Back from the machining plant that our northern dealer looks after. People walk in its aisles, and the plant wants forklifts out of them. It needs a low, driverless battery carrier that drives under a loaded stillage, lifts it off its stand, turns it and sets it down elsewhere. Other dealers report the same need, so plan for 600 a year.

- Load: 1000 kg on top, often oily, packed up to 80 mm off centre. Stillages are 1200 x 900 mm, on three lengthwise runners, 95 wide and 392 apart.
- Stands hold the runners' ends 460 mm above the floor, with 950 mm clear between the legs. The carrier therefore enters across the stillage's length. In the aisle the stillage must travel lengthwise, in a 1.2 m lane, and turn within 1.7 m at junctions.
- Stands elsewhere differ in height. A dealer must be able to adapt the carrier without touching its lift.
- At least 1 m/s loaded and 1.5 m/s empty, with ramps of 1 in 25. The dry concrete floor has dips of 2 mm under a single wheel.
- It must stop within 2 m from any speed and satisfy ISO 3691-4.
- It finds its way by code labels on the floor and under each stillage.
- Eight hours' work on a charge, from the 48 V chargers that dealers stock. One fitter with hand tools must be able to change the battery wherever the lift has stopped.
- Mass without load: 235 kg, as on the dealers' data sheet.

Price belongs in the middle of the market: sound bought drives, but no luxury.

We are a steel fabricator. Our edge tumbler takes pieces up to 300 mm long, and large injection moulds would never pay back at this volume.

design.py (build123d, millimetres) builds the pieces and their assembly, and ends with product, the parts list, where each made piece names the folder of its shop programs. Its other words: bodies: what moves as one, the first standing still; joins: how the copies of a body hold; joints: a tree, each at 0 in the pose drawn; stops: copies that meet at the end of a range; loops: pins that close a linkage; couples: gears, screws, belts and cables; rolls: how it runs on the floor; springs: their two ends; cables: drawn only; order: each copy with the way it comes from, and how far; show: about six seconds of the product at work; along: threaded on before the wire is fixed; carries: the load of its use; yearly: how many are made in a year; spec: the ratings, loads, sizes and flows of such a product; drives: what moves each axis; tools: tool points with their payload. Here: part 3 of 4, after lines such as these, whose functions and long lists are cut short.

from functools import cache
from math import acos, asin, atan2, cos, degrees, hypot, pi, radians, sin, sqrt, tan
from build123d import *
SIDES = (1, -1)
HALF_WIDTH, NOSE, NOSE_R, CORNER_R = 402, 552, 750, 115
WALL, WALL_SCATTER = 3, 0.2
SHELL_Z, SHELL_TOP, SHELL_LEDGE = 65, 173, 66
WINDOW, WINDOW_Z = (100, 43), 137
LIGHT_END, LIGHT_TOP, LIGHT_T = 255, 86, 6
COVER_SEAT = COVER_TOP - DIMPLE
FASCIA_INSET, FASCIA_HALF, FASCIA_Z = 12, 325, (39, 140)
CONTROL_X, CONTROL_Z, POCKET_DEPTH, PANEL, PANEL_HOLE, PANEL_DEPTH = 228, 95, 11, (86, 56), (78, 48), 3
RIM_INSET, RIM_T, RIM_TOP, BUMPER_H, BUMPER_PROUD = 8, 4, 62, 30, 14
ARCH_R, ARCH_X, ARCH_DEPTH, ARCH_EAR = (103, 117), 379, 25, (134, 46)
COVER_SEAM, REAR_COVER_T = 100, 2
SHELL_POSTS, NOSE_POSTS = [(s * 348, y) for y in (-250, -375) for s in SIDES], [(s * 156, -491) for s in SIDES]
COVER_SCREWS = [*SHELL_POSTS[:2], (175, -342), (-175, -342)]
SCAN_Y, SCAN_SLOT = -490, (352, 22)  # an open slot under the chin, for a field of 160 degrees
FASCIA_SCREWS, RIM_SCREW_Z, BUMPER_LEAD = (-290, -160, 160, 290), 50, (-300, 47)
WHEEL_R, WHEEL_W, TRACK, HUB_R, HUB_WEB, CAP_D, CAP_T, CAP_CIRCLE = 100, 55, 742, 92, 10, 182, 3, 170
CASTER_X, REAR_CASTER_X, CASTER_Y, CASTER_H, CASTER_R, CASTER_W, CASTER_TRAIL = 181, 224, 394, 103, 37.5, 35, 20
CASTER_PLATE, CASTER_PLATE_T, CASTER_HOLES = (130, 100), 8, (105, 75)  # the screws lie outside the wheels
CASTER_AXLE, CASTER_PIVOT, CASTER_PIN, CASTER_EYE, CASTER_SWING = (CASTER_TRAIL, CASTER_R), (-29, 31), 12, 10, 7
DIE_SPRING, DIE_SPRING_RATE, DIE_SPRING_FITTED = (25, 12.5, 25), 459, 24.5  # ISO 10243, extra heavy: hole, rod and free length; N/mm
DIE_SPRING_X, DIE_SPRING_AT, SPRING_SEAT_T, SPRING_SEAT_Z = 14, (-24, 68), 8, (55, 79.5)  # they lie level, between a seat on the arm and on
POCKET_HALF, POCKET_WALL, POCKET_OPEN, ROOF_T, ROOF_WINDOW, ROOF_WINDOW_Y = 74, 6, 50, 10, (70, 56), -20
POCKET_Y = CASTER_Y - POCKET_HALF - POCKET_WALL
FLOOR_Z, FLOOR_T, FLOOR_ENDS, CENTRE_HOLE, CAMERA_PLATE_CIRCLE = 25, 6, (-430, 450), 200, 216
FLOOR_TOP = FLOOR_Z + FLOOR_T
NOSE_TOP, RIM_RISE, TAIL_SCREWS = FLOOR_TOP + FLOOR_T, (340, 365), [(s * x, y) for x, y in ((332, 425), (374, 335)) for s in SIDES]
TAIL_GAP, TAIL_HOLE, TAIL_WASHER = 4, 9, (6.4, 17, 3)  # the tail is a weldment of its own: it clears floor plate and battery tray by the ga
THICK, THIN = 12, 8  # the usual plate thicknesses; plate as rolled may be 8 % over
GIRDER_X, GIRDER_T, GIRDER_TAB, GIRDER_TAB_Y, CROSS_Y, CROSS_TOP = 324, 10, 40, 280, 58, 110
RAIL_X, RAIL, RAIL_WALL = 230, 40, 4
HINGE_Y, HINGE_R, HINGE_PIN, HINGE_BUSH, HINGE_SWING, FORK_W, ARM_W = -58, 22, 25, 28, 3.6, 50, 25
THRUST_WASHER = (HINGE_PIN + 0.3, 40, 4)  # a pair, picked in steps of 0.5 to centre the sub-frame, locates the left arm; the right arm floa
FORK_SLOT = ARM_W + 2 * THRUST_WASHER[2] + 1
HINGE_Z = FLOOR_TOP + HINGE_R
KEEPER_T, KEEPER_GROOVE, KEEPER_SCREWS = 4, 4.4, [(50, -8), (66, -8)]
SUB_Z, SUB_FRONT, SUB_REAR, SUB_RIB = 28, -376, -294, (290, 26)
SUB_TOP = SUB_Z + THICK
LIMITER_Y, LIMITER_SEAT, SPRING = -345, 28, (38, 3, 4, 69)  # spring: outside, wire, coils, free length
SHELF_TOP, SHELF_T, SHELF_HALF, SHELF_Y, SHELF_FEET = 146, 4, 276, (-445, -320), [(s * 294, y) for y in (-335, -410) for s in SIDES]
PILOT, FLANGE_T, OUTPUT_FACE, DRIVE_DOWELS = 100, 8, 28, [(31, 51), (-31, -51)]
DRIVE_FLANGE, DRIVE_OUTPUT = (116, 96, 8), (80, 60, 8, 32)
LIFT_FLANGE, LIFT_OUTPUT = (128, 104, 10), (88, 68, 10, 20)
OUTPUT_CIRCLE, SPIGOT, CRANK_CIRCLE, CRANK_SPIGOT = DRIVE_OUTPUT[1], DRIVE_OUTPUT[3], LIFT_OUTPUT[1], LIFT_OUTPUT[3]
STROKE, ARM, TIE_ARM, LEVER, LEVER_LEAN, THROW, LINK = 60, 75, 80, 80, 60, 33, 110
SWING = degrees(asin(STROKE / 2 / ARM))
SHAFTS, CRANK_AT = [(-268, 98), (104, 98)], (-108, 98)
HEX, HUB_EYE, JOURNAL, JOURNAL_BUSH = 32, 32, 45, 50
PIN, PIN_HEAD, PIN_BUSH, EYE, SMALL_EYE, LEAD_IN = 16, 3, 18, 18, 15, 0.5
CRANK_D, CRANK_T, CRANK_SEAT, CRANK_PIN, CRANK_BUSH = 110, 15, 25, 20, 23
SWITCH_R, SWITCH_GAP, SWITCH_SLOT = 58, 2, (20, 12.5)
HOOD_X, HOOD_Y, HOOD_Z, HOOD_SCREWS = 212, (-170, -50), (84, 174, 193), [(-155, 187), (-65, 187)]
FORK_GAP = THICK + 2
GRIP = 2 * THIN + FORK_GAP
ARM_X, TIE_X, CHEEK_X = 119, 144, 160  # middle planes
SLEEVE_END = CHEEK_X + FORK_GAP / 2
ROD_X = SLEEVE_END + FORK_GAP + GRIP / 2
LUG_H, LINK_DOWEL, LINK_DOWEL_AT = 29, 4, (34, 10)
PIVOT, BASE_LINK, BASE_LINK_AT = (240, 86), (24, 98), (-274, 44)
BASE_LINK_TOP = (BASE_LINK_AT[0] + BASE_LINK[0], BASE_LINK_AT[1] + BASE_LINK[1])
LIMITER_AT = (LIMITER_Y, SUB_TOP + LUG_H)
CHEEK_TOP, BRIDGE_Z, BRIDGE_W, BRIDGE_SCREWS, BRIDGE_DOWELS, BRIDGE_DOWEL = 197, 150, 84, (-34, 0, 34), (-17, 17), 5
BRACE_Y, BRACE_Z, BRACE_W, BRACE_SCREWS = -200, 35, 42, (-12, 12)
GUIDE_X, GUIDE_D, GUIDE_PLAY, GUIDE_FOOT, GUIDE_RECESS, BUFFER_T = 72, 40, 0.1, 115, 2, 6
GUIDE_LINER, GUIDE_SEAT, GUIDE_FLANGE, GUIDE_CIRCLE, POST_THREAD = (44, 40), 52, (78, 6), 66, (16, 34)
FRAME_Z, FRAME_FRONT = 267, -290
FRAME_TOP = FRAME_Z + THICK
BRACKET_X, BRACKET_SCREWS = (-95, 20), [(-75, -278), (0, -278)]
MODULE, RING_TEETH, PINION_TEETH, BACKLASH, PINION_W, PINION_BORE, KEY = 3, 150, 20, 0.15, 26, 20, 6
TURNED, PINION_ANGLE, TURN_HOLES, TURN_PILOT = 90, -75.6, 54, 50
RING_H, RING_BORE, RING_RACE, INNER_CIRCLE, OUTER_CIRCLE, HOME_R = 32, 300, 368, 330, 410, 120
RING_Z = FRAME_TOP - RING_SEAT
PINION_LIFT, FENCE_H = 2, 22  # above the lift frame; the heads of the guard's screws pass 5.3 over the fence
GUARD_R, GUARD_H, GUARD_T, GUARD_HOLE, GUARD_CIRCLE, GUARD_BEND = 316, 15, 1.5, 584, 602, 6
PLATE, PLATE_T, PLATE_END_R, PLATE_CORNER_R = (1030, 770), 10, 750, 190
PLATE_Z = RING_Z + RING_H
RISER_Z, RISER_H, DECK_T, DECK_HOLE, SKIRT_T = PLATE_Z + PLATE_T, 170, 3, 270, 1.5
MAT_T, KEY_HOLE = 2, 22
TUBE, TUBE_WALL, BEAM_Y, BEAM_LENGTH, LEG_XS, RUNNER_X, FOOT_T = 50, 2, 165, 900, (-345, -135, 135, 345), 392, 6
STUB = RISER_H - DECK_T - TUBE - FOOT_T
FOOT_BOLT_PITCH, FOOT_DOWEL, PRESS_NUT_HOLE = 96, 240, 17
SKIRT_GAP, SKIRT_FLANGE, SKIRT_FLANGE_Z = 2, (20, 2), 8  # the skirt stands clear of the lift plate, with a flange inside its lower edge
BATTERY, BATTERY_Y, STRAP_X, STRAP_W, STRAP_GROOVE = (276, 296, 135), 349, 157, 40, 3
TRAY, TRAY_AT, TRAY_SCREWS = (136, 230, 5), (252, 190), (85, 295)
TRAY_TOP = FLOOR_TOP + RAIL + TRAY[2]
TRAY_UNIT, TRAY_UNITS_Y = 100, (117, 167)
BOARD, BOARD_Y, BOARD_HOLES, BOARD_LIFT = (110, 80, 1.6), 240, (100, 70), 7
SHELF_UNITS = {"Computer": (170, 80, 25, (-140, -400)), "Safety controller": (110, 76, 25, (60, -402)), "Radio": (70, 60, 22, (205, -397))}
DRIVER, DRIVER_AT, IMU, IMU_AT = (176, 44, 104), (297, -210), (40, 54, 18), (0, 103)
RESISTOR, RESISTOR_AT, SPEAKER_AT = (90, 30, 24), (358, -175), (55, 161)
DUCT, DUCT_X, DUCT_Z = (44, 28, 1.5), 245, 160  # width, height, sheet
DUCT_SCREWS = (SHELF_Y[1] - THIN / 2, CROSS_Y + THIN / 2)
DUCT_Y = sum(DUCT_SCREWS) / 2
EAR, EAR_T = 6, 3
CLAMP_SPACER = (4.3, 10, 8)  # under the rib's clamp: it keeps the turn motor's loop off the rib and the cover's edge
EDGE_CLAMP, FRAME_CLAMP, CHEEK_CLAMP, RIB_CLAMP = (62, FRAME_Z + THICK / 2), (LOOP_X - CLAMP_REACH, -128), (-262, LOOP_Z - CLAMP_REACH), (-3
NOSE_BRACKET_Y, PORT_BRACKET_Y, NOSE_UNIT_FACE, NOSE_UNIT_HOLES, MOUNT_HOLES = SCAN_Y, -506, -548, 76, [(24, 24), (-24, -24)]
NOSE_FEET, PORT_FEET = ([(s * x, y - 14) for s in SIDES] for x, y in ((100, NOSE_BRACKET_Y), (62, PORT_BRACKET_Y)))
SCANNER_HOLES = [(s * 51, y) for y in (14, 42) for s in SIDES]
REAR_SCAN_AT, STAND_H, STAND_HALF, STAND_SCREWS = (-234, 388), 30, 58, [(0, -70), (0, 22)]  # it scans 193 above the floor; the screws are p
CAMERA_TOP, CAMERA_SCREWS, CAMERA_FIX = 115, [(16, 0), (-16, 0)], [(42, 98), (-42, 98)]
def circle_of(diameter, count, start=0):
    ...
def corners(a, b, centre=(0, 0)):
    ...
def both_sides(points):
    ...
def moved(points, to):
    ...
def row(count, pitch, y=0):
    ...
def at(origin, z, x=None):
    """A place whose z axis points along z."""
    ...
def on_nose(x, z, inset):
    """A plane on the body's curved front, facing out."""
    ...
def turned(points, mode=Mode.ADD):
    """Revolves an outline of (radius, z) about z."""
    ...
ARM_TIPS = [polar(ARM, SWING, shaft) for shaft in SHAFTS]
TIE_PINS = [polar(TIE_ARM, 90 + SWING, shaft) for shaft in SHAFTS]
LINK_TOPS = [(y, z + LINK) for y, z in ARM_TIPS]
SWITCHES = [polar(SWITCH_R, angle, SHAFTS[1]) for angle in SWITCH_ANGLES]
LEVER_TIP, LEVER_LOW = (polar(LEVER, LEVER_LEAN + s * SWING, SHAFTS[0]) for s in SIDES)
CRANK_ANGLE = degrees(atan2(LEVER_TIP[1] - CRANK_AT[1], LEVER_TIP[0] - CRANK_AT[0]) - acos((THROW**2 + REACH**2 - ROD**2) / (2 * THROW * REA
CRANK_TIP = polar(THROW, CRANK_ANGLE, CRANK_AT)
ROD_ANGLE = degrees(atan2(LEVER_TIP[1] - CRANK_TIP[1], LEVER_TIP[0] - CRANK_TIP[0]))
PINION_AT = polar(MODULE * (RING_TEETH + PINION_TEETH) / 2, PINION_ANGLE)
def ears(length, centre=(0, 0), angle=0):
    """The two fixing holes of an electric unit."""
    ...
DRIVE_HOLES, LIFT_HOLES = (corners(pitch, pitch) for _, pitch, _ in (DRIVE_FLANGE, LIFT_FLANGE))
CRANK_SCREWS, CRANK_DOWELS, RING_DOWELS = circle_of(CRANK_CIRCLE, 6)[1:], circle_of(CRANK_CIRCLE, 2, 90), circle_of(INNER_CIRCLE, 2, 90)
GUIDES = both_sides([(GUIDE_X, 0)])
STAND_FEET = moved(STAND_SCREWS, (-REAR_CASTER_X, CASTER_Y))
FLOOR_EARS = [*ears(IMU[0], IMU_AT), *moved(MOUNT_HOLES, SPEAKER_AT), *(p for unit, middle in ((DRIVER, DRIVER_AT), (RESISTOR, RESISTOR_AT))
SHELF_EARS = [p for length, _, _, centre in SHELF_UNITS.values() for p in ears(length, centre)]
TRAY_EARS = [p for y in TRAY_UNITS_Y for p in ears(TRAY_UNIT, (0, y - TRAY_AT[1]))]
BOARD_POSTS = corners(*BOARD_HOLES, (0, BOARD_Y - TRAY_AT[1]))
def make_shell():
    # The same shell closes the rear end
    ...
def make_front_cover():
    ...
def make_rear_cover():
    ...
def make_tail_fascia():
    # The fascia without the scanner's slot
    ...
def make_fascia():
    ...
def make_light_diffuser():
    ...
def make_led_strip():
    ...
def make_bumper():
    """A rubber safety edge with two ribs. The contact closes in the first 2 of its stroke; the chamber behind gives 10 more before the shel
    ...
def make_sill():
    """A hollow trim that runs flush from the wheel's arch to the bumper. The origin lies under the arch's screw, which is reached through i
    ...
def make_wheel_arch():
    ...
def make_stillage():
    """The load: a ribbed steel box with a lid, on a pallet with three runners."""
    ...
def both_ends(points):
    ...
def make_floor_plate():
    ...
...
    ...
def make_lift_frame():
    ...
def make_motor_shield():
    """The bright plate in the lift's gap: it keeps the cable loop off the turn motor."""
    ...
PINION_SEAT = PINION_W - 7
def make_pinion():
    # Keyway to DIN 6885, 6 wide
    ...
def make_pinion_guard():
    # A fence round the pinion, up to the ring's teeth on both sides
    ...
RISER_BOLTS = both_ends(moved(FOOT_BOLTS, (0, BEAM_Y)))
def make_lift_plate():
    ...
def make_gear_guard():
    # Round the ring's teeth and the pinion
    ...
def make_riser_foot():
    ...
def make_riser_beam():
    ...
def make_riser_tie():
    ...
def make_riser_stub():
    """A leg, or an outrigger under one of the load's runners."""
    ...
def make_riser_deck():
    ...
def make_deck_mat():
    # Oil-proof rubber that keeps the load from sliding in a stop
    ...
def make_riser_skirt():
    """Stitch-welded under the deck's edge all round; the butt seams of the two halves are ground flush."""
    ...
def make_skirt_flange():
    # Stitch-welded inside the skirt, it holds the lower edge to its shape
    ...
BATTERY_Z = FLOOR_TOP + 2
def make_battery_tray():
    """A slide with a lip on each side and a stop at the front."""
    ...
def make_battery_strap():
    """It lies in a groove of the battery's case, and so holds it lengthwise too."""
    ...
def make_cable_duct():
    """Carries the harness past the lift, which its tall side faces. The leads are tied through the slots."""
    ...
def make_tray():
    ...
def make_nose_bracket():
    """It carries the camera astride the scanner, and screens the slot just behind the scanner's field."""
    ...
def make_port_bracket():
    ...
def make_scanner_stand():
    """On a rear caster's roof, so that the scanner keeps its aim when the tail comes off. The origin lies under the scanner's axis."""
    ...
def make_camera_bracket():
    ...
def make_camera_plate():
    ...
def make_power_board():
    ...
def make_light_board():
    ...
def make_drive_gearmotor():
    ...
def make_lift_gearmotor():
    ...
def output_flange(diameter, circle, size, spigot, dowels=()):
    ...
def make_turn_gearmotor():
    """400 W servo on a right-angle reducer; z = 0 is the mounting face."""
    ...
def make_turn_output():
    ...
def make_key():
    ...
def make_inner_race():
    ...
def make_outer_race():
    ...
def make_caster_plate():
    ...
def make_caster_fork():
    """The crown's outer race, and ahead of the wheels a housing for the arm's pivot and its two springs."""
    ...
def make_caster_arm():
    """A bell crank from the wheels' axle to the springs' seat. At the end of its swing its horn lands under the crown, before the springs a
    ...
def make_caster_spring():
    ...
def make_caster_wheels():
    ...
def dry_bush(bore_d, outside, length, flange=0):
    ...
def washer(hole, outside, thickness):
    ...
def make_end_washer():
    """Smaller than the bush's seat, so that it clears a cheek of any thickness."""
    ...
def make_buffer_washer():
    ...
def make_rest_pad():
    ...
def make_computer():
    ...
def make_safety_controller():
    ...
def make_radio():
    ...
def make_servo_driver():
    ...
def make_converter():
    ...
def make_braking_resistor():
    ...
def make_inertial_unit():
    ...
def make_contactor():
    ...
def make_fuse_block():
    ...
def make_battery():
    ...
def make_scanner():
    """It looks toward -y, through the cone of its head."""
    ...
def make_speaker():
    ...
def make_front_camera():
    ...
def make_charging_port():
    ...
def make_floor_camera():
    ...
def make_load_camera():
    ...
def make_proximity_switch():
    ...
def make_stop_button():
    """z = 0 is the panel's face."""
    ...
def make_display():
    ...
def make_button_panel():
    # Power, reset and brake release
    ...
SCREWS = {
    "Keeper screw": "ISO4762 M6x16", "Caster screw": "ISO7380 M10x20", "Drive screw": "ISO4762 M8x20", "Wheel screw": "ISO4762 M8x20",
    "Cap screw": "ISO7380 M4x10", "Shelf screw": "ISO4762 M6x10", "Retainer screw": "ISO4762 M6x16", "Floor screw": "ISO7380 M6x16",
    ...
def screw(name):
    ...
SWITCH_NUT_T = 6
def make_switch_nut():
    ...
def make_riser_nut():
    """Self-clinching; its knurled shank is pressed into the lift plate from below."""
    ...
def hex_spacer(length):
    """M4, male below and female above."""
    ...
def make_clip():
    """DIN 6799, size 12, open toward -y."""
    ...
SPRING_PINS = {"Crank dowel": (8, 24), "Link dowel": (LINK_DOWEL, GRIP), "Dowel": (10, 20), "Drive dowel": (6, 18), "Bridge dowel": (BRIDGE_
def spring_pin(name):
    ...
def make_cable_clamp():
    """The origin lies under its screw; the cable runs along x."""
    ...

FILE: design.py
def make_grommet():
    with BuildPart() as part:
        turned([(2.2, -1.5), (6, -1.5), (6, 0), (4.25, 0), (4.25, RIM_T), (2.2, RIM_T)])
    return part.part


# ---------------------------------------------------------------- places

BOTH_ENDS = [Location(), Rot(Z=180)]


def copies(piece, places):
    return [place * piece for place in places]


def each(outer, inner):
    return [a * b for a in outer for b in inner]


def up(points, z):
    return [Pos(x, y, z) for x, y in points]


def down(points, z):
    return [Pos(x, y, z) * Rot(X=180) for x, y in points]


def upright(x, point=(0, 0), angle=0):
    """A plate that stands along the robot, with its underside at x and its origin at (y, z)."""
    return at((x, *point), (1, 0, 0), (0, 1, 0)) * Rot(Z=angle)


def pair(x, thickness, points=((0, 0),), angle=0):
    """Upright plates with their middles at +x and -x."""
    return [upright(s * x - thickness / 2, point, angle) for point in points for s in SIDES]


def fork(middles, points, angle=0):
    """The two thin plates of a fork, at each middle and point."""
    return [upright(x + offset, point, angle) for point in points for x in middles for offset in (-GRIP / 2, FORK_GAP / 2)]


def outward(x, points, sides=SIDES):
    """Round parts on both sides, with their axes pointing out."""
    return [at((s * x, *point), (s, 0, 0), (0, s, 0)) for point in points for s in sides]


def crosswise(x, y, z):
    """A plate or tube whose z axis points forward."""
    return at((x, y, z), (0, -1, 0), (1, 0, 0))


WHEELS = outward(TRACK / 2, [(0, WHEEL_R)])
DRIVES = outward(GIRDER_X + GIRDER_T, [(0, WHEEL_R)])
CASTER_POINTS = both_sides([(CASTER_X, -CASTER_Y), (REAR_CASTER_X, CASTER_Y)])
CASTERS = up(CASTER_POINTS, 0)
CASTER_SPRINGS = each(CASTERS, [crosswise(s * DIE_SPRING_X, *DIE_SPRING_AT) for s in SIDES])
POCKETS = [Pos(x, y) * Rot(Z=180 * (y < 0)) for x, y in CASTER_POINTS]
ARM_PLANES, CHEEK_PLANES = (ARM_X, -ARM_X), (CHEEK_X, -CHEEK_X)
LINK_PINS = [
    *outward(ARM_X - GRIP / 2, ARM_TIPS),
    *each(outward(ARM_X + GRIP / 2, LINK_TOPS), [Rot(X=180)]),
    *outward(CHEEK_X - GRIP / 2, [BASE_LINK_TOP]),
    *each(outward(CHEEK_X - GRIP / 2, [BASE_LINK_AT]), [Rot(Z=180)]),
    *each(outward(CHEEK_X + GRIP / 2, [PIVOT]), [Rot(Y=180)]),
    *outward(-GRIP / 2, [LIMITER_AT], [1]),
]
TIE_ENDS = each(outward(ARM_X - GRIP / 2 + TIE_GRIP, TIE_PINS), [Rot(Y=180)])
SHAFT_ENDS = outward(ROD_X + GRIP / 2, SHAFTS[:1], [1]) + outward(SLEEVE_END, SHAFTS)[1:]
POST_ENDS = down(GUIDES, GUIDE_FOOT)
LIFT_DRIVE = upright(CHEEK_X - THICK / 2 - FLANGE_T, CRANK_AT)
CRANK = LIFT_DRIVE * Pos(Z=OUTPUT_FACE) * Rot(Z=CRANK_ANGLE)
PINION = Pos(*PINION_AT, FRAME_TOP + PINION_LIFT) * Rot(Z=PINION_ANGLE + 180 / PINION_TEETH)
CENTRE_WASHERS = [CRANK * Pos(THROW, 0, CRANK_TOP), PINION * Pos(Z=PINION_SEAT)]
SWITCH_X = -(ARM_X + GRIP / 2 + SWITCH_GAP)
TABLE, RISER = Pos(Z=PLATE_Z) * Rot(Z=TURNED - 90), Pos(Z=RISER_Z) * Rot(Z=TURNED - 90)
RISER_ENDS = each([RISER], BOTH_ENDS)
TUBE_Z = FOOT_T + STUB + TUBE / 2
TRAYS = up(both_sides([TRAY_AT]), TRAY_TOP)
BOARDS = up(both_sides([(TRAY_AT[0], BOARD_Y)]), TRAY_TOP + BOARD_LIFT)
STAND, SPEAKER = Pos(*REAR_SCAN_AT, CASTER_H + ROOF_T), Pos(*SPEAKER_AT, FLOOR_TOP) * Rot(Z=180)
SCANNERS = [Pos(0, SCAN_Y, NOSE_TOP), STAND * Pos(Z=STAND_H) * Rot(Z=180)]
END_PLATES = each(BOTH_ENDS, [Pos(Z=NOSE_TOP) * Rot(Y=180)])
WINDOWS = [end * crosswise(0, y, WINDOW_Z) for end, y in zip(BOTH_ENDS, (NOSE_BRACKET_Y, PORT_BRACKET_Y))]
FASCIA_SEATS = each(BOTH_ENDS, [on_nose(x, RIM_SCREW_Z, FASCIA_INSET).offset(-WALL - WALL_SCATTER).location * Rot(X=180) for x in FASCIA_SCREWS])
STOPS = each(BOTH_ENDS, [on_nose(CONTROL_X, CONTROL_Z, FASCIA_INSET).offset(-POCKET_DEPTH).location])
PANELS = each(BOTH_ENDS, [on_nose(-CONTROL_X, CONTROL_Z, FASCIA_INSET).offset(-PANEL_DEPTH).location])
LIGHTS = each(BOTH_ENDS, [Pos(Z=(LIGHT_TOP + SHELL_Z) / 2 + 1) * Rot(Y=angle) for angle in (0, 180)])
CLAMPS = [
    crosswise(EDGE_CLAMP[0], FRAME_FRONT, EDGE_CLAMP[1]) * Rot(Z=180),
    at((*FRAME_CLAMP, FRAME_Z), (0, 0, -1), (0, 1, 0)),
    upright(CHEEK_X + THICK / 2, CHEEK_CLAMP),
    at((RIB_CLAMP[0], SHELF_Y[1] + CLAMP_SPACER[2], RIB_CLAMP[1]), (0, 1, 0), (1, 0, 0)),  # it hangs under its screw, 37 below the first with the lift down
]
UNITS = {
    **{name: [Pos(*unit[3], SHELF_TOP)] for name, unit in SHELF_UNITS.items()},
    "Servo driver": [Pos(s * DRIVER_AT[0], DRIVER_AT[1], FLOOR_TOP) * Rot(Z=-90 * s) for s in SIDES],
    "Braking resistor": each(up(both_sides([RESISTOR_AT]), FLOOR_TOP), [Rot(Z=90)]),
    "Converter": up([(TRAY_AT[0], y) for y in TRAY_UNITS_Y], TRAY_TOP),
    "Contactor": [Pos(-TRAY_AT[0], TRAY_UNITS_Y[0], TRAY_TOP)],
    "Fuse block": [Pos(-TRAY_AT[0], TRAY_UNITS_Y[1], TRAY_TOP)],
    "Inertial unit": [Pos(*IMU_AT, FLOOR_TOP)],
}

if __name__ == "__main__":
    assembly = Compound(children=[
        Pos(Z=FLOOR_Z) * make_floor_plate(),  # Floor plate-1
        END_PLATES[0] * make_nose_plate(),  # Nose plate-1
        END_PLATES[1] * make_tail_plate(),  # Tail plate-1
        *copies(washer(*TAIL_WASHER), up(TAIL_SCREWS, NOSE_TOP)),  # Tail washer
        *copies(screw("Tail screw"), up(TAIL_SCREWS, NOSE_TOP + TAIL_WASHER[2])),  # Tail screw
        *copies(make_side_girder(), outward(GIRDER_X, [(0, 0)])),  # Side girder
        crosswise(0, CROSS_Y + THIN, 0) * make_cross_member(),  # Cross member-1
        *copies(make_rail(), [at((s * RAIL_X, CROSS_Y + THIN, FLOOR_TOP + RAIL / 2), (0, 1, 0), (1, 0, 0)) for s in SIDES]),  # Rail
        *copies(make_hinge_fork(), pair(RAIL_X, FORK_W, [(HINGE_Y, HINGE_Z)])),  # Hinge fork
        *copies(make_hinge_pin(), outward(RAIL_X - FORK_W / 2, [(HINGE_Y, HINGE_Z)])),  # Hinge pin
        *copies(make_keeper(), pair(RAIL_X + (FORK_W + KEEPER_T) / 2, KEEPER_T, [(HINGE_Y, HINGE_Z)])),  # Keeper
        *copies(screw("Keeper screw"), outward(RAIL_X + FORK_W / 2 + KEEPER_T, [(HINGE_Y + y, HINGE_Z + z) for y, z in KEEPER_SCREWS])),  # Keeper screw
        *copies(make_sub_frame_arm(), pair(RAIL_X, ARM_W, [(HINGE_Y, HINGE_Z)])),  # Sub-frame arm
        *copies(dry_bush(HINGE_PIN, HINGE_BUSH, ARM_W), pair(RAIL_X, ARM_W, [(HINGE_Y, HINGE_Z)])),  # Hinge bush
        *copies(washer(*THRUST_WASHER), [at((RAIL_X + s * FORK_SLOT / 2, HINGE_Y, HINGE_Z), (-s, 0, 0)) for s in SIDES]),  # Thrust washer
        Pos(Z=SUB_Z) * make_sub_frame_plate(),  # Sub-frame plate-1
        crosswise(0, THIN - POCKET_Y, SUB_TOP) * make_sub_frame_rib(),  # Sub-frame rib-1
        *copies(make_caster_wall(), each(POCKETS, [Pos(Z=FLOOR_TOP)])),  # Caster wall
        *copies(make_caster_roof(), each(POCKETS, [Pos(Z=CASTER_H)])),  # Caster roof
        *copies(make_bumper_rail(), BOTH_ENDS),  # Bumper rail
        *copies(make_pivot_lug(), fork(CHEEK_PLANES, [PIVOT])),  # Pivot lug
        *copies(make_lug(), fork([0], [LIMITER_AT]) + fork(ARM_PLANES, LINK_TOPS, 180)),  # Lug
        *copies(make_link_lug(), pair(CHEEK_X, THICK, [BASE_LINK_AT])),  # Link lug
        *copies(make_pivot_gusset(), [crosswise(x, PIVOT[0] + EYE + THIN, FLOOR_TOP) for x in (CHEEK_X - GRIP / 2, RAIL / 2 - RAIL_X)]),  # Pivot gusset
        Location() * make_shelf(),  # Shelf-1
        crosswise(0, SHELF_Y[1], 0) * make_shelf_rib(),  # Shelf rib-1
        *copies(screw("Shelf screw"), up(SHELF_FEET, FLOOR_TOP + SHELF_T)),  # Shelf screw
        upright(-THICK / 2, LIMITER_AT) * make_limiter_post(),  # Limiter post-1
        Pos(0, LIMITER_Y, LIMITER_AT[1] + LIMITER_SEAT) * make_limiter_spring(),  # Limiter spring-1
        Pos(0, LIMITER_Y, LIMITER_AT[1] + LIMITER_TOP) * make_retainer(),  # Retainer-1
        Pos(0, LIMITER_Y, LIMITER_AT[1] + LIMITER_TOP + 4) * screw("Retainer screw"),  # Retainer screw-1
        *copies(make_caster_plate(), CASTERS),  # Caster plate
        *copies(make_caster_fork(), CASTERS),  # Caster fork
        *copies(make_caster_arm(), CASTERS),  # Caster arm
        *copies(make_caster_spring(), CASTER_SPRINGS),  # Caster spring
        *copies(make_caster_wheels(), each(CASTERS, [upright(0, CASTER_AXLE)])),  # Caster wheel
        *copies(screw("Caster screw"), each(CASTERS, down(corners(*CASTER_HOLES), CASTER_H - CASTER_PLATE_T))),  # Caster screw
        *copies(make_drive_gearmotor(), DRIVES),  # Drive gearmotor
        *copies(output_flange(*DRIVE_OUTPUT), DRIVES),  # Drive output
        *copies(screw("Drive screw"), each(DRIVES, up(DRIVE_HOLES, FLANGE_T))),  # Drive screw
        *copies(spring_pin("Drive dowel"), each(DRIVES, up(DRIVE_DOWELS, -GIRDER_T))),  # Drive dowel
        *copies(make_wheel_hub(), WHEELS),  # Wheel hub
        *copies(make_tread(), WHEELS),  # Tread
        *copies(screw("Wheel screw"), each(WHEELS, up(circle_of(OUTPUT_CIRCLE, 6), HUB_SEAT + HUB_WEB))),  # Wheel screw
        *copies(make_wheel_cap(), each(WHEELS, [Pos(Z=WHEEL_W / 2)])),  # Wheel cap
        *copies(screw("Cap screw"), each(WHEELS, up(circle_of(CAP_CIRCLE, 4, 45), WHEEL_W / 2 + CAP_T))),  # Cap screw
        *copies(make_lift_cheek(), pair(CHEEK_X, THICK)),  # Lift cheek
        *copies(dry_bush(JOURNAL, JOURNAL_BUSH, THICK, 58), outward(CHEEK_X - THICK / 2, SHAFTS)),  # Shaft bush
        Pos(Z=BRIDGE_Z) * make_guide_bridge(),  # Guide bridge-1
        *copies(screw("Bridge screw"), outward(CHEEK_X + THICK / 2, BRIDGE_HOLES)),  # Bridge screw
        *copies(spring_pin("Bridge dowel"), outward(BRIDGE_HALF - THICK, BRIDGE_PINS)),  # Bridge dowel
        Pos(0, BRACE_Y, BRACE_Z) * make_drive_brace(),  # Drive brace-1
        *copies(screw("Brace screw"), outward(CHEEK_X + THICK / 2, BRACE_HOLES)),  # Brace screw
        *copies(make_guide_bush(), down(GUIDES, BRIDGE_Z + THICK)),  # Guide bush
        *copies(dry_bush(GUIDE_D, *GUIDE_LINER), down(GUIDES, BRIDGE_Z + THICK + 3)),  # Guide liner
        *copies(screw("Guide screw"), each(up(GUIDES, BRIDGE_Z + THICK), up(circle_of(GUIDE_CIRCLE, 4, 45), GUIDE_FLANGE[1]))),  # Guide screw
        *copies(make_rest_pad(), up(corners(2 * CHEEK_X, 180), CHEEK_TOP)),  # Rest pad
        upright(1 - SLEEVE_END, SHAFTS[0], SWING) * make_front_shaft(),  # Front shaft-1
        upright(1 - SLEEVE_END, SHAFTS[1], SWING) * make_rear_shaft(),  # Rear shaft-1
        *copies(make_shaft_spacer(), [upright(GRIP / 2 - ARM_X, shaft) for shaft in SHAFTS]),  # Shaft spacer
        *copies(make_bell_crank(), fork(ARM_PLANES, SHAFTS, SWING)),  # Bell crank
        *copies(make_fork_spacer(), pair(ARM_X, FORK_GAP, SHAFTS) + [upright(x, SHAFTS[0]) for x in (SLEEVE_END, ROD_X - FORK_GAP / 2)]),  # Fork spacer
        *copies(make_journal_sleeve(), [outward(ARM_X + GRIP / 2, [shaft], [s])[0] * Rot(Z=s * SWING) for shaft in SHAFTS for s in SIDES]),  # Journal sleeve
        *copies(make_drive_lever(), fork([ROD_X], SHAFTS[:1], LEVER_LEAN + SWING)),  # Drive lever
        *copies(make_end_washer(), SHAFT_ENDS),  # End washer
        *copies(make_buffer_washer(), POST_ENDS),  # Buffer washer
        *copies(screw("End screw"), each(SHAFT_ENDS + POST_ENDS, [Pos(Z=4)])),  # End screw
        *copies(make_lift_link(), pair(ARM_X, THICK, ARM_TIPS, 90)),  # Lift link
        *copies(make_tie_rod(), pair(TIE_X, THIN, TIE_PINS[:1])),  # Tie rod
        *copies(make_tie_bush(), outward(TIE_X - THIN / 2, TIE_PINS)),  # Tie bush
        *copies(make_tie_pin(), TIE_ENDS),  # Tie pin
        *copies(make_base_link(), fork(CHEEK_PLANES, [BASE_LINK_AT])),  # Base link
        *copies(spring_pin("Link dowel"), pair(CHEEK_X, GRIP, moved([LINK_DOWEL_AT], BASE_LINK_AT))),  # Link dowel
        *copies(make_link_pin(), LINK_PINS + [upright(ROD_X + GRIP / 2, LEVER_TIP) * Rot(Y=180)]),  # Link pin
        *copies(dry_bush(PIN, PIN_BUSH, THICK), each(LINK_PINS, [Pos(Z=THIN + 1)]) + [upright(ROD_X - THICK / 2, LEVER_TIP)]),  # Pin bush
        *copies(make_clip(), each(LINK_PINS + [upright(ROD_X + GRIP / 2, LEVER_TIP) * Rot(Y=180)], [Pos(Z=GRIP + CLIP_GAP)]) + each(TIE_ENDS, [Pos(Z=TIE_GRIP + CLIP_GAP)])),  # Clip
        LIFT_DRIVE * make_lift_gearmotor(),  # Lift gearmotor-1
        *copies(screw("Lift drive screw"), each([LIFT_DRIVE], down(LIFT_SCREWS, 0))),  # Lift drive screw
        upright(-BRIDGE_HALF, STAY_AT) * make_cheek_stay(),  # Cheek stay-1
        *copies(screw("Stay screw"), outward(CHEEK_X + THICK / 2, [STAY_AT])),  # Stay screw
        CRANK * Pos(Z=-OUTPUT_FACE) * output_flange(*LIFT_OUTPUT, CRANK_DOWELS),  # Lift output-1
        CRANK * make_crank(),  # Crank-1
        CRANK * Pos(THROW, 0) * make_crank_pin(),  # Crank pin-1
        *copies(screw("Crank screw"), each([CRANK], up(CRANK_SCREWS, CRANK_T))),  # Crank screw
        *copies(spring_pin("Crank dowel"), each([CRANK], up(CRANK_DOWELS, -11))),  # Crank dowel
        Location() * make_crank_guard(),  # Crank guard-1
        *copies(screw("Hood screw"), outward(CHEEK_X + THICK / 2 + 2, HOOD_SCREWS, [1])),  # Hood screw
        upright(ROD_X - THICK / 2, CRANK_TIP, ROD_ANGLE) * make_drive_rod(),  # Drive rod-1
        upright(ROD_X - THICK / 2, CRANK_TIP) * dry_bush(CRANK_PIN, CRANK_BUSH, THICK),  # Crank bush-1
        *copies(washer(8.4, 24, 2), CENTRE_WASHERS),  # Centre washer
        *copies(screw("Centre screw"), each(CENTRE_WASHERS, [Pos(Z=2)])),  # Centre screw
        Pos(Z=FRAME_Z) * make_lift_frame(),  # Lift frame-1
        Pos(*PINION_AT, FRAME_TOP) * make_pinion_guard(),  # Pinion guard-1
        *copies(make_guide_post(), up(GUIDES, GUIDE_FOOT)),  # Guide post
        *copies(screw("Post screw"), up(GUIDES, FRAME_TOP)),  # Post screw
        *copies(washer(GUIDE_D, GUIDE_SEAT, BUFFER_T), up(GUIDES, GUIDE_FOOT)),  # Stop buffer
        Pos(Z=FRAME_TOP) * make_motor_shield(),  # Motor shield-1
        *copies(screw("Frame screw"), up(BRACKET_SCREWS, FRAME_TOP + 2) + up(ears(56), FRAME_TOP + EAR_T)),  # Frame screw
        Pos(*PINION_AT, FRAME_Z) * make_turn_gearmotor(),  # Turn gearmotor-1
        *copies(screw("Turn drive screw"), up(corners(TURN_HOLES, TURN_HOLES, PINION_AT), FRAME_TOP)),  # Turn drive screw
        PINION * make_turn_output(),  # Turn output-1
        PINION * Pos(PINION_BORE / 2 - 3.5, 0, 1) * make_key(),  # Key-1
        PINION * make_pinion(),  # Pinion-1
        Pos(Z=RING_Z) * make_inner_race(),  # Inner race-1
        *copies(screw("Inner race screw"), up(circle_of(INNER_CIRCLE, 12, 15), RING_Z + 19)),  # Inner race screw
        *copies(spring_pin("Ring dowel"), up(RING_DOWELS, FRAME_Z)),  # Ring dowel
        Pos(Z=RING_Z) * Rot(Z=TURNED) * make_outer_race(),  # Outer race-1
        TABLE * make_lift_plate(),  # Lift plate-1
        *copies(screw("Plate screw"), each([TABLE], up(circle_of(OUTER_CIRCLE, 12), PLATE_T))),  # Plate screw
        TABLE * Pos(Z=-GUARD_T) * Rot(X=180) * make_gear_guard(),  # Gear guard-1
        *copies(screw("Guard screw"), each([TABLE], down(circle_of(GUARD_CIRCLE, 6), -GUARD_T))),  # Guard screw
        TABLE * Pos(HOME_R, 0) * Rot(X=180) * screw("Home target"),  # Home target-1
        *copies(make_riser_foot(), each(RISER_ENDS, [Pos(0, BEAM_Y)])),  # Riser foot
        *copies(make_riser_beam(), each(RISER_ENDS, [upright(-BEAM_LENGTH / 2, (BEAM_Y, TUBE_Z))])),  # Riser beam
        *copies(make_riser_tie(), each(RISER_ENDS, [crosswise(x, BEAM_Y - TUBE / 2, TUBE_Z) for x in ((DECK_HOLE + TUBE) / 2 + 5, RUNNER_X)])),  # Riser tie
        *copies(make_riser_stub(), each(RISER_ENDS, up([(x, BEAM_Y) for x in LEG_XS], FOOT_T) + [crosswise(x, BEAM_Y + TUBE / 2 + STUB, TUBE_Z) for x in (-RUNNER_X, 0, RUNNER_X)])),  # Riser stub
        RISER * Pos(Z=RISER_H - DECK_T) * make_riser_deck(),  # Riser deck-1
        RISER * Pos(Z=RISER_H) * make_deck_mat(),  # Deck mat-1
        *copies(make_riser_skirt(), RISER_ENDS),  # Riser skirt
        *copies(make_skirt_flange(), each(RISER_ENDS, [Pos(Z=SKIRT_FLANGE_Z)])),  # Skirt flange
        *copies(screw("Riser bolt"), each([RISER], up(RISER_BOLTS, FOOT_T))),  # Riser bolt
        *copies(make_riser_nut(), each([TABLE], down(RISER_BOLTS, 0))),  # Riser nut
        *copies(spring_pin("Dowel"), each(RISER_ENDS, [Pos(FOOT_DOWEL, BEAM_Y, -PLATE_T)])),  # Dowel

        Pos(0, BATTERY_Y, FLOOR_TOP) * make_battery_tray(),  # Battery tray-1
        Pos(0, BATTERY_Y, BATTERY_Z) * make_battery(),  # Battery-1
        Pos(0, CASTER_Y, CASTER_H + ROOF_T) * make_battery_strap(),  # Battery strap-1
        *copies(screw("Strap screw"), up(both_sides([(STRAP_X, CASTER_Y)]), CASTER_H + ROOF_T + 2)),  # Strap screw
        *copies(make_tray(), each(TRAYS, [Pos(Z=-TRAY[2])])),  # Tray
        *copies(screw("Tray screw"), up(both_sides([(RAIL_X, y) for y in TRAY_SCREWS]), TRAY_TOP)),  # Tray screw
        *copies(washer(3, 4.2, BOARD_LIFT + TRAY[2]), each(TRAYS, up(BOARD_POSTS, -TRAY[2]))),  # Standoff
        BOARDS[0] * make_light_board(),  # Light board-1
        BOARDS[1] * make_power_board(),  # Power board-1
        *copies(screw("Board screw"), each(BOARDS, up(corners(*BOARD_HOLES), BOARD[2]))),  # Board screw
        *copies(make_computer(), UNITS["Computer"]),  # Computer
        *copies(make_safety_controller(), UNITS["Safety controller"]),  # Safety controller
        *copies(make_radio(), UNITS["Radio"]),  # Radio
        *copies(make_servo_driver(), UNITS["Servo driver"]),  # Servo driver
        *copies(make_braking_resistor(), UNITS["Braking resistor"]),  # Braking resistor
        *copies(make_converter(), UNITS["Converter"]),  # Converter
        *copies(make_contactor(), UNITS["Contactor"]),  # Contactor
        *copies(make_fuse_block(), UNITS["Fuse block"]),  # Fuse block
        *copies(make_inertial_unit(), UNITS["Inertial unit"]),  # Inertial unit
        *copies(screw("Unit screw"), up(FLOOR_EARS, FLOOR_TOP + EAR_T) + up(SHELF_EARS, SHELF_TOP + EAR_T) + each(TRAYS, up(TRAY_EARS, EAR_T))),  # Unit screw
        Location() * make_camera_bracket(),  # Camera bracket-1
        Pos(Z=CAMERA_TOP) * make_floor_camera(),  # Floor camera-1
        Pos(Z=FLOOR_Z - 2) * make_camera_plate(),  # Camera plate-1
        *copies(screw("Camera plate screw"), down(circle_of(CAMERA_PLATE_CIRCLE, 4, 45), FLOOR_Z - 2)),  # Camera plate screw
        Pos(Z=FRAME_TOP) * make_load_camera(),  # Load camera-1
        *copies(make_proximity_switch(), [upright(SWITCH_X, point) for point in SWITCHES] + [Pos(HOME_R, 0, PLATE_Z - 8)]),  # Proximity switch
        *copies(make_switch_nut(), [upright(x, point) for x in (-BRIDGE_HALF - THICK - SWITCH_NUT_T, -BRIDGE_HALF) for point in SWITCHES] + [Pos(HOME_R, 0, FRAME_TOP)]),  # Switch nut
        *copies(make_cable_duct(), [Pos(s * DUCT_X, DUCT_Y, DUCT_Z) * turn for s, turn in zip(SIDES, BOTH_ENDS)]),  # Cable duct
        *copies(hex_spacer(DUCT_Z - CROSS_TOP), up(both_sides([(DUCT_X, DUCT_SCREWS[1])]), CROSS_TOP)),  # Duct spacer
        *copies(screw("Duct screw"), up(both_sides([(DUCT_X, y) for y in DUCT_SCREWS]), DUCT_Z + DUCT[2])),  # Duct screw
        *copies(make_cable_clamp(), CLAMPS),  # Cable clamp
        *copies(screw("Clamp screw"), each(CLAMPS[:3], [Pos(Z=2)])),  # Clamp screw
        CLAMPS[3] * Pos(Z=-CLAMP_SPACER[2]) * washer(*CLAMP_SPACER),  # Clamp spacer-1
        CLAMPS[3] * Pos(Z=2) * screw("Spacer screw"),  # Spacer screw-1
        STAND * make_scanner_stand(),  # Scanner stand-1
        *copies(screw("Stand screw"), up(STAND_FEET, CASTER_H + ROOF_T + 3)),  # Stand screw
        *copies(make_scanner(), SCANNERS),  # Scanner
        *copies(screw("Scanner screw"), each(SCANNERS, up(SCANNER_HOLES, EAR_T))),  # Scanner screw
        SPEAKER * make_speaker(),  # Speaker-1
        Pos(0, NOSE_BRACKET_Y, NOSE_TOP) * make_nose_bracket(),  # Nose bracket-1
        BOTH_ENDS[1] * Pos(0, PORT_BRACKET_Y, NOSE_TOP) * make_port_bracket(),  # Port bracket-1
        *copies(screw("Bracket screw"), up(NOSE_FEET, NOSE_TOP + 3) + each(BOTH_ENDS[1:], up(PORT_FEET, NOSE_TOP + 3)) + [crosswise(x, CROSS_Y - 3, z) for x, z in CAMERA_FIX]),  # Bracket screw
        WINDOWS[0] * make_front_camera(),  # Front camera-1
        WINDOWS[1] * make_charging_port(),  # Charging port-1
        *copies(screw("Sensor screw"), each(WINDOWS, down(row(2, NOSE_UNIT_HOLES), -3)) + up(CAMERA_SCREWS, CAMERA_TOP + 3)),  # Sensor screw
        BOTH_ENDS[0] * make_fascia(),  # Fascia-1
        BOTH_ENDS[1] * make_tail_fascia(),  # Tail fascia-1
        *copies(washer(4.3, 9, 0.8), FASCIA_SEATS),  # Fascia washer
        *copies(screw("Fascia screw"), each(FASCIA_SEATS, [Pos(Z=0.8)])),  # Fascia screw
        *copies(make_stop_button(), STOPS),  # Stop button
        *copies(washer(22.2, 54, 2), STOPS),  # Stop collar
        *copies(washer(22, 29, 5), each(STOPS, [Pos(Z=-WALL - WALL_SCATTER - 5)])),  # Panel nut
        PANELS[0] * make_display(),  # Display-1
        PANELS[1] * make_button_panel(),  # Button panel-1
        *copies(make_bumper(), BOTH_ENDS),  # Bumper
        *copies(make_sill(), each(BOTH_ENDS, [at((s * (HALF_WIDTH - RIM_INSET), -ARCH_EAR[0], ARCH_EAR[1]), (s, 0, 0), (0, -1, 0)) for s in SIDES])),  # Sill
        *copies(make_grommet(), each(BOTH_ENDS, outward(HALF_WIDTH - RIM_INSET - RIM_T, [BUMPER_LEAD], [1]))),  # Grommet
        *copies(make_shell_post(), up(both_ends(SHELL_POSTS), FLOOR_TOP)),  # Shell post
        *copies(screw("Floor screw"), down(both_ends(SHELL_POSTS), FLOOR_Z)),  # Floor screw
        *copies(make_nose_post(), up(both_ends(NOSE_POSTS), NOSE_TOP)),  # Nose post
        *copies(screw("Nose screw"), down(both_ends(NOSE_POSTS), FLOOR_TOP)),  # Nose screw
        *copies(make_shell(), BOTH_ENDS),  # Shell
        *copies(screw("Shell screw"), up(SHELL_POSTS[2:], SHELL_TOP)),  # Shell screw
        *copies(screw("Shell peg"), up(NOSE_POSTS, SHELL_TOP - 0.5)),  # Shell peg
        *copies(make_light_diffuser(), LIGHTS),  # Light diffuser
        *copies(make_led_strip(), LIGHTS),  # LED strip
        *copies(make_wheel_arch(), outward(ARCH_X, [(0, WHEEL_R)])),  # Wheel arch
        *copies(screw("Arch screw"), each(BOTH_ENDS, outward(HALF_WIDTH - RIM_INSET, both_sides([ARCH_EAR]), [1]))),  # Arch screw
        *copies(hex_spacer(COVER_SEAT - WALL - SHELL_TOP), up(COVER_SCREWS[:2], SHELL_TOP)),  # Short spacer
        *copies(hex_spacer(COVER_SEAT - WALL - SHELF_TOP), up(COVER_SCREWS[2:], SHELF_TOP)),  # Long spacer
        Location() * make_front_cover(),  # Front cover-1
        *copies(screw("Front cover screw"), up(COVER_SCREWS, COVER_SEAT)),  # Front cover screw
        Pos(Z=SHELL_TOP) * make_rear_cover(),  # Rear cover-1
        *copies(screw("Rear cover screw"), each(BOTH_ENDS[1:], up(SHELL_POSTS + NOSE_POSTS, SHELL_TOP + REAR_COVER_T))),  # Rear cover screw
        RISER * Pos(Z=RISER_H + MAT_T) * make_stillage(),  # Stillage-1
    ])


# ---------------------------------------------------------------- product

X, Y, Z = (1, 0, 0), (0, 1, 0), (0, 0, 1)
LEFT, RIGHT, FRONT, REAR, ABOVE, BELOW = X, (-1, 0, 0), (0, -1, 0), Y, Z, (0, 0, -1)
S235, S355, CRMO, ALU, ALU_SHEET = "mild steel S235", "structural steel S355", "alloy steel 42CrMo4", "aluminium 6061-T6", "aluminium 5052-H32"
BLACK, ZINC, OXIDE = "black paint", "zinc steel", "blackened steel"
MADE = {
    (S235, BLACK): ["Floor plate", "Nose plate", "Tail plate", "Side girder", "Cross member", "Rail", "Hinge fork", "Sub-frame arm", "Caster roof", "Bumper rail", "Lug", "Pivot lug", "Pivot gusset",
                    "Battery tray", "Cable duct", "Nose bracket", "Port bracket", "Scanner stand", "Lift frame", "Pinion guard", "Crank guard", "Riser foot", "Riser beam", "Riser tie", "Riser stub", "Riser deck", "Skirt flange"],
    (S235, ZINC): ["Keeper", "Limiter post", "Retainer", "Guide bridge", "Drive brace", "Cheek stay", "Shaft spacer", "Fork spacer", "End washer", "Buffer washer", "Motor shield", "Battery strap", "Camera bracket", "Camera plate"],
    (S355, OXIDE): ["Lift cheek", "Bell crank", "Tie rod", "Base link", "Drive rod"],
    (S355, BLACK): ["Caster wall", "Sub-frame plate", "Sub-frame rib", "Link lug", "Shelf", "Shelf rib"],
    (S355, ZINC): ["Lift link"],
    (CRMO, OXIDE): ["Hinge pin", "Link pin", "Tie pin", "Front shaft", "Rear shaft", "Crank", "Crank pin", "Drive lever"],
    ("steel C45", OXIDE): ["Journal sleeve", "Pinion"],
    ("steel C45", "chrome"): ["Guide post"],
    ("steel DC01", BLACK): ["Riser skirt"],
    ("cast iron", BLACK): ["Wheel hub"],
    ("phosphor bronze", "bronze"): ["Tie bush"],
    (ALU, "aluminium"): ["Lift plate", "Guide bush", "Shell post", "Nose post"],
    (ALU_SHEET, "aluminium"): ["Tray"],
    (ALU_SHEET, BLACK): ["Wheel cap", "Rear cover", "Gear guard"],
    ("TPU", "dark grey plastic"): ["Tread"],
    ("ABS", "#f07a22 plastic"): ["Shell"],
    ("ABS", "black plastic"): ["Front cover", "Fascia", "Tail fascia", "Wheel arch", "Sill"],
    ("acrylic", "#35f070 plastic"): ["Light diffuser"],
    ("rubber NBR", "black rubber"): ["Deck mat"],
    ("FR4", "green plastic"): ["Power board", "Light board"],
}


def n(name, first=1, last=0, step=1):
    """The names of a piece's copies, from first to last."""
    return [f"{name}-{k}" for k in range(first, (last or first) + 1, step)]


def one(*names):
    return [f"{name}-1" for name in names]


def bought(name, finish, grams, material="steel", **more):
    return {"bought": name, "finish": finish, "grams": grams, "material": material, **more}


def threads(d, pitch, points, start, end, male=False):
    return [{"male": male, "d": d, "pitch": pitch, "from": [*p, start], "to": [*p, end]} for p in points]


def joined(how, base, others):
    return [[other, base, how] for other in others]


def hinge(name, on, point, axis=X, x=0, **more):
    return {"name": name, "type": "hinge", "on": on, "moves": name, "at": [x, *point], "axis": axis, **more}


def loop(a, b, x, point):
    return {"between": [a, b], "at": [x, *point], "axis": X}


def put(names, way=ABOVE, travel=400):
    return {"put": names, "from": way, "travel": travel}


def bring(names, *path):
    return {"put": names, "path": path}


def group(name, first, *steps):
    return {"group": name, "steps": [{"put": first}, *steps]}


def from_sides(name, first=1, last=0, travel=400, ways=(LEFT, RIGHT)):
    """Copies that alternate between the left and the right side."""
    return [put(n(name, first + k, last or first + 1, 2), way, travel) for k, way in enumerate(ways)]


def along(place, sign=1):
    return [round(sign * v, 5) for v in place.z_axis.direction]


SERVO = "brushless servo motor 48 V 750 W 2.4 Nm, 3000 rpm rated and 3600 top, with 24 V 4 Nm spring brake for emergency stops and absolute multi-turn encoder"
DRIVE_UNIT = f"planetary gearmotor 20:1, {SERVO}"
LIFT_UNIT = f"cycloidal gearmotor 200:1 for 410 Nm, on main bearings for 12.7 kN radial and 1600 Nm tilt, {SERVO}"
TURN_UNIT = "right-angle gearmotor 40:1, brushless servo motor 48 V 400 W 1.27 Nm with 24 V spring brake and absolute multi-turn encoder"
SLEWING_RING = "sealed four-point ball slewing ring bearing 300 x 456 x 32, 150 outer teeth of module 3"
# On a one-sided step, one caster bears the whole front share of a stop: with the load 100 forward 670 kg, and 705 down the ramp
CASTER = f"sprung twin-wheel swivel castor 75 x 35, hard cast polyurethane on steel cores, 750 kg, on two die springs ISO 10243, each {DIE_SPRING_RATE} N/mm and {DIE_SPRING[2]} mm free"
WINDOW_THREADS = threads(4, 0.7, row(2, NOSE_UNIT_HOLES), 0, 8)
BOUGHT = {
    "Drive gearmotor": bought(DRIVE_UNIT, BLACK, 6200),
    "Drive output": bought(DRIVE_UNIT, "steel", 800, threads=threads(8, 1.25, circle_of(OUTPUT_CIRCLE, 6), OUTPUT_FACE, OUTPUT_FACE - 17)),
    "Lift gearmotor": bought(LIFT_UNIT, BLACK, 10300),
    "Lift output": bought(LIFT_UNIT, "steel", 900, threads=threads(10, 1.5, circle_of(CRANK_CIRCLE, 6), OUTPUT_FACE, OUTPUT_FACE - 17)),
    "Turn gearmotor": bought(TURN_UNIT, BLACK, 3100, threads=threads(6, 1, corners(TURN_HOLES, TURN_HOLES), 0, -12)),
    "Turn output": bought(TURN_UNIT, "steel", 200, threads=threads(8, 1.25, row(1, 0), PINION_SEAT - 0.5, PINION_SEAT - 17.5)),
    "Key": bought("parallel key DIN 6885 B 6 x 6 x 16", "steel", 4),
    "Inner race": bought(SLEWING_RING, "steel", 7500),
    "Outer race": bought(SLEWING_RING, "steel", 9300, threads=threads(8, 1.25, circle_of(OUTER_CIRCLE, 12), RING_H, RING_H - 18)),
    "Caster plate": bought(CASTER, ZINC, 1050),
    "Caster fork": bought(CASTER, ZINC, 790),
    "Caster arm": bought(CASTER, ZINC, 440),
    "Caster spring": bought(CASTER, "yellow paint", 45, "spring steel"),
    "Caster wheel": bought(CASTER, "dark grey plastic", 900, "polyurethane"),
    "Hinge bush": bought("PTFE-lined dry bush ISO 3547 25 x 28 x 25", "bronze", 24, "bronze"),
    "Thrust washer": bought("sintered bronze thrust washer 25 x 40 x 4", "bronze", 21, "bronze"),
    "Shaft bush": bought("PTFE-lined flanged dry bush ISO 3547 45 x 50 x 14.5", "bronze", 55, "bronze"),
    "Pin bush": bought("PTFE-lined dry bush ISO 3547 16 x 18 x 12", "bronze", 5, "bronze"),
    "Crank bush": bought("PTFE-lined dry bush ISO 3547 20 x 23 x 12", "bronze", 9, "bronze"),
    "Guide liner": bought("PTFE-lined dry bush ISO 3547 40 x 44 x 40", "bronze", 80, "bronze"),
    "Battery": bought("LiFePO4 battery 48 V 40 Ah with BMS protection, shunt, thermistor and a fused, pilot-switched charge input", "dark blue paint", 18000),
    "Computer": bought("navigation computer with motion controller 12 V 25 W", "aluminium", 550, "aluminium"),
    "Safety controller": bought("two-channel safety controller 24 V 5 W with speed monitor and delayed outputs", "yellow plastic", 250, "plastic"),
    "Radio": bought("WLAN radio with two antennas 12 V 4 W", "black plastic", 150, "plastic"),
    "Servo driver": bought("dual-axis servo driver 48 V, 25 A and 60 A peak an axis, 24 V logic input, CAN, safe stop 1, safe torque off, brake outputs, chopper", "aluminium", 1000, "aluminium"),
    "Braking resistor": bought("aluminium-clad braking resistor 2 ohm 100 W", "aluminium", 140, "aluminium"),
    "Converter": bought("DC-DC converter 48 V in, 12 to 24 V out, 6 A", "aluminium", 280, "aluminium"),  # a 12 V and a 24 V model in the same case
    "Contactor": bought("DC contactor switch 48 V 150 A, coil 24 V, with mirror contact, precharge relay and 22 ohm resistor", "black plastic", 360, "plastic"),
    "Fuse block": bought("slow main fuse 58 V 80 A and control fuse 10 A in a holder with minus stud", "black plastic", 160, "plastic"),
    "Inertial unit": bought("inertial sensor 5 V, CAN", "aluminium", 50, "aluminium"),
    "Floor camera": bought("code-reading camera with ring light 12 V 4 W", BLACK, 220, "aluminium", threads=threads(4, 0.7, CAMERA_SCREWS, 0, -8)),
    "Load camera": bought("flat code-reading camera with ring light 12 V 4 W", BLACK, 160, "aluminium"),
    "Front camera": bought("depth camera 5 V 3 W", "black plastic", 150, "aluminium", threads=WINDOW_THREADS),
    "Charging port": bought("docking charge connector 60 V 40 A, floating contacts", "black plastic", 180, "plastic", threads=WINDOW_THREADS),
    "Scanner": bought("safety laser scanner sensor 24 V 4 W, IEC 61496 type 3, PL d, 3 m protective field, 70 ms, two OSSD outputs, monitored window", "black plastic", 670, "aluminium"),
    "Speaker": bought("enclosed speaker 100 ohm 6 W", "black plastic", 140, "plastic"),
    "Proximity switch": bought("inductive proximity sensor M12 x 1, 4 mm range, 24 V", "nickel", 25, "brass", threads=threads(12, 1, row(1, 0), 0, -40, True)),
    "Stop button": bought("emergency stop button 22 mm, 2 NC, short body", "#e0283c plastic", 30, "plastic", threads=threads(22, 1, row(1, 0), 2, -29, True)),
    "Panel nut": bought("panel ring nut M22 x 1", "black plastic", 2, "plastic", threads=threads(22, 1, row(1, 0), 0, 5)),
    "Stop collar": bought("emergency stop legend collar 22 x 54", "#e6c619 plastic", 4, "plastic"),
    "Display": bought("snap-in panel display 3.5 inch 5 V 1 W", "#453a78 plastic", 80, "plastic"),
    "Button panel": bought("snap-in switch panel 24 V: power, reset, brake release", "dark grey plastic", 70, "plastic"),
    "Bumper": bought("safety contact edge switch 30 x 22, self-adhesive, 24 V", "black rubber", 500, "rubber EPDM"),
    "LED strip": bought("LED strip 24 V 2 W, green, self-adhesive", "#35f070 plastic", 12, "silicone"),
    "Rest pad": bought("self-adhesive rubber pad 40 x 12 x 10", "black rubber", 6, "rubber NR"),
    "Stop buffer": bought("rubber washer 40 x 52 x 6", "black rubber", 6, "rubber NR"),
    "Cable clamp": bought("P-clip 8 mm, 10 wide", "black plastic", 1, "PA6"),
    "Clamp spacer": bought("spacer sleeve 4.3 x 10 x 8", ZINC, 4),
    "Grommet": bought("rubber sleeve grommet 4 x 8", "black rubber", 1, "rubber EPDM"),
    **{name: bought(f"coiled spring pin ISO 8748 {d} x {length}", "steel", round(d * d * length / 250), "spring steel") for name, (d, length) in SPRING_PINS.items()},
    "Riser nut": bought("self-clinching nut M12 for a 17 hole", ZINC, 17, threads=threads(12, 1.75, row(1, 0), -3, 8.5)),
    "Tail washer": bought("thick washer DIN 7349 6.4 x 17 x 3", ZINC, 5),
    "Centre washer": bought("wide washer ISO 7093 8.4 x 24 x 2", ZINC, 6),
    **{name: bought(f"hexagon spacer M4 x {length}, male and female", ZINC, round(0.42 * length), threads=threads(4, 0.7, row(1, 0), 0, -10, True) + threads(4, 0.7, row(1, 0), length, length - 10))
       for name, length in (("Short spacer", COVER_SEAT - WALL - SHELL_TOP), ("Long spacer", COVER_SEAT - WALL - SHELF_TOP), ("Duct spacer", DUCT_Z - CROSS_TOP))},
    "Stillage": bought("steel stillage 1200 x 900", "#d4d5d2 paint", 150000, prop=True),
    **{name: {"bought": size} for name, size in {**SCREWS, "Clip": "DIN6799 12", "Switch nut": "ISO4035 M12x1", "Fascia washer": "ISO7089 M4", "Standoff": "STANDOFF M3x12"}.items()},
}

HANDS = ((1, "left", 1), (2, "right", -1))
BODIES = {
    "main frame": one("Floor plate"),
    "sub-frame": [*one("Sub-frame plate", "Sub-frame rib"), *(c for name in ("Sub-frame arm", "Hinge bush", "Caster wall", "Caster roof", "Caster plate", "Link lug") for c in n(name, 1, 2)),
                  *n("Caster screw", 1, 8), *n("Lug", 1, 2), *n("Pin bush", 11, 12), "Link pin-15", "Clip-15"],
    "limiter": [*one("Limiter post", "Retainer", "Retainer screw"), "Pin bush-15"],
    **{f"{hand} wheel": [f"Drive output-{k}", f"Wheel hub-{k}", f"Tread-{k}", f"Wheel cap-{k}", *n("Wheel screw", 6 * k - 5, 6 * k), *n("Cap screw", 4 * k - 3, 4 * k)] for k, hand, _ in HANDS},
    **{f"caster swivel {k}": [f"Caster fork-{k}", *n("Caster spring", 2 * k - 1, 2 * k)] for k in range(1, 5)},
    **{f"caster arm {k}": n("Caster arm", k) for k in range(1, 5)},
    **{f"caster wheel {k}": n("Caster wheel", k) for k in range(1, 5)},
    **{f"{hand} base link": [*n("Base link", 2 * k - 1, 2 * k), f"Link dowel-{k}", *n("Link pin", 8 + k, 12, 2), *n("Clip", 8 + k, 12, 2)] for k, hand, _ in HANDS},
    "lift base": [*n("Lift cheek", 1, 2), *n("Shaft bush", 1, 4), *one("Guide bridge", "Drive brace", "Cheek stay", "Lift gearmotor"), *n("Bridge screw", 1, 6), *n("Bridge dowel", 1, 4), *n("Brace screw", 1, 4),
                  *n("Guide bush", 1, 2), *n("Guide liner", 1, 2), *n("Guide screw", 1, 8), *n("Rest pad", 1, 4), *n("Stay screw", 1, 2),
                  *n("Pin bush", 9, 10), *n("Pin bush", 13, 14), *n("Lift drive screw", 1, 3), *n("Proximity switch", 1, 2), *n("Switch nut", 1, 4), "Crank guard-1", *n("Hood screw", 1, 2), "Cable clamp-3", "Clamp screw-3"],
    "crank": [*one("Lift output", "Crank", "Crank pin", "Centre washer", "Centre screw"), *n("Crank screw", 1, 5), *n("Crank dowel", 1, 2)],
    "drive rod": [*one("Drive rod", "Crank bush"), "Pin bush-16"],
    "front shaft": [*one("Front shaft", "Shaft spacer"), *n("Bell crank", 1, 4), *n("Fork spacer", 5, 6), "Link pin-16", *n("Clip", 16, 18),
                    *(c for name in ("Fork spacer", "Journal sleeve", "Drive lever", "End washer", "End screw", "Link pin", "Clip", "Tie pin") for c in n(name, 1, 2))],
    "rear shaft": ["Rear shaft-1", "Shaft spacer-2", *n("Bell crank", 5, 8), *n("Clip", 19, 20),
                   *(c for name in ("Fork spacer", "Journal sleeve", "End washer", "End screw", "Link pin", "Clip", "Tie pin") for c in n(name, 3, 4))],
    **{f"{hand} tie rod": [f"Tie rod-{k}", *n("Tie bush", k, 4, 2)] for k, hand, _ in HANDS},
    **{f"lift link {k}": [f"Lift link-{k}", *n("Pin bush", k, 8, 4)] for k in range(1, 5)},
    "lift frame": [*one("Lift frame", "Pinion guard", "Motor shield", "Turn gearmotor", "Inner race", "Load camera"), *n("Lug", 3, 10), *n("Link pin", 5, 8), *n("Clip", 5, 8), *n("Guide post", 1, 2), *n("Stop buffer", 1, 2), *n("Buffer washer", 1, 2), *n("End screw", 5, 6),
                   *n("Post screw", 1, 2), *n("Ring dowel", 1, 2), *n("Frame screw", 1, 4), *n("Turn drive screw", 1, 4), *n("Inner race screw", 1, 12), "Proximity switch-3", "Switch nut-5", *n("Cable clamp", 1, 2), *n("Clamp screw", 1, 2)],
    "pinion": [*one("Turn output", "Key", "Pinion"), "Centre washer-2", "Centre screw-2"],
    "turntable": [*one("Outer race", "Lift plate", "Gear guard", "Home target", "Riser deck", "Deck mat", "Stillage"), *n("Plate screw", 1, 12), *n("Guard screw", 1, 6), *n("Riser stub", 1, 14),
                  *n("Riser bolt", 1, 8), *n("Riser nut", 1, 8), *n("Riser tie", 1, 4), *(c for name in ("Riser foot", "Riser beam", "Skirt flange", "Riser skirt", "Dowel") for c in n(name, 1, 2))],
}

# Welds are MAG fillets, stitched on the floor plate, the shelf, the deck and the skirt. Lugs come with their holes finished, and are welded on bars of the jig;
# the hinge's forks and arms are reamed in line after welding
JOINS = [
    *joined("weld", "Floor plate-1", [*one("Cross member", "Battery tray", "Nose plate", "Bumper rail"), *n("Caster wall", 3, 4), *n("Pivot lug", 1, 4), *(c for name in ("Side girder", "Rail", "Hinge fork", "Pivot gusset") for c in n(name, 1, 2))]),
    ["Bumper rail-1", "Nose plate-1", "weld"],
    ["Bumper rail-2", "Tail plate-1", "weld"],
    *joined("weld", "Cross member-1", [c for name in ("Side girder", "Rail", "Hinge fork") for c in n(name, 1, 2)]),
    *joined("weld", "Sub-frame plate-1", [*n("Sub-frame arm", 1, 2), *n("Caster wall", 1, 2), *n("Link lug", 1, 2), *n("Lug", 1, 2), "Sub-frame rib-1"]),
    ["Shelf rib-1", "Shelf-1", "weld"],
    *joined("weld", "Lift frame-1", [*n("Lug", 3, 10), "Pinion guard-1"]),
    *joined("weld", "Riser deck-1", [*n("Riser beam", 1, 2), *n("Riser tie", 1, 4), *n("Riser stub", 5, 7), *n("Riser stub", 12, 14), *n("Riser skirt", 1, 2)]),
    *([*n(name, 1, 2), "weld"] for name in ("Riser skirt", "Skirt flange")),
    *([f"Caster roof-{k}", f"Caster wall-{k}", "weld"] for k in range(1, 5)),
    *(join for k in (1, 2) for join in (
        *joined("weld", f"Rail-{k}", [f"Caster wall-{k + 2}", f"Pivot gusset-{k}"]),
        *joined("weld", f"Pivot gusset-{k}", n("Pivot lug", 2 * k - 1, 2 * k)),
        *joined("weld", f"Caster wall-{k}", [f"Sub-frame arm-{k}", f"Link lug-{k}", "Sub-frame rib-1"]),
        [f"Skirt flange-{k}", f"Riser skirt-{k}", "weld"],
        *joined("weld", f"Riser beam-{k}", [*n("Riser stub", 7 * k - 6, 7 * k), *n("Riser tie", 1, 4)]),
        *joined("weld", f"Riser foot-{k}", n("Riser stub", 7 * k - 6, 7 * k - 3)),
        [f"Hinge bush-{k}", f"Sub-frame arm-{k}", "press"],
        [f"Pin bush-{10 + k}", f"Link lug-{k}", "press"],
        *joined("press", f"Crank dowel-{k}", one("Crank", "Lift output")),
        *joined("press", f"Ring dowel-{k}", one("Lift frame", "Inner race")),
        *(join for base in (f"Side girder-{k}", f"Drive gearmotor-{k}") for join in joined("press", base, n("Drive dowel", 2 * k - 1, 2 * k))),
        *(join for base in (f"Lift cheek-{k}", "Guide bridge-1") for join in joined("press", base, n("Bridge dowel", k, 4, 2))),
        [f"Guide liner-{k}", f"Guide bush-{k}", "press"],
        *joined("glue", f"Bumper rail-{k}", n("Sill", 2 * k - 1, 2 * k)),
        [f"Grommet-{k}", f"Bumper rail-{k}", "press"],
        *joined("press", f"Link dowel-{k}", n("Base link", 2 * k - 1, 2 * k)),
        *joined("press", f"Lift cheek-{k}", [*n("Shaft bush", k, 4, 2), *n("Pin bush", 8 + k, 14, 4)]),
        *joined("press", f"Tie rod-{k}", n("Tie bush", k, 4, 2)),
        *joined("press", f"Tray-{k}", n("Standoff", 4 * k - 3, 4 * k)),
        *joined("glue", f"Lift cheek-{k}", n("Rest pad", 2 * k - 1, 2 * k)),
        *joined("glue", f"Shell-{k}", n("Light diffuser", 2 * k - 1, 2 * k)),
        [f"Bumper-{k}", f"Bumper rail-{k}", "glue"],
        [f"Tread-{k}", f"Wheel hub-{k}", "overmould"],
    )),
    *(join for k in range(1, 5) for join in joined("press", f"Lift link-{k}", n("Pin bush", k, 8, 4))),
    *([f"LED strip-{k}", f"Light diffuser-{k}", "glue"] for k in range(1, 5)),
    *joined("press", "Drive rod-1", ["Crank bush-1", "Pin bush-16"]),
    *joined("press", "Lift plate-1", n("Dowel", 1, 2)),
    *joined("press", "Lift plate-1", n("Riser nut", 1, 8)),
    ["Pin bush-15", "Limiter post-1", "press"],
    ["Crank pin-1", "Crank-1", "press"],
    ["Deck mat-1", "Riser deck-1", "glue"],
    ["Display-1", "Fascia-1", "snap"],
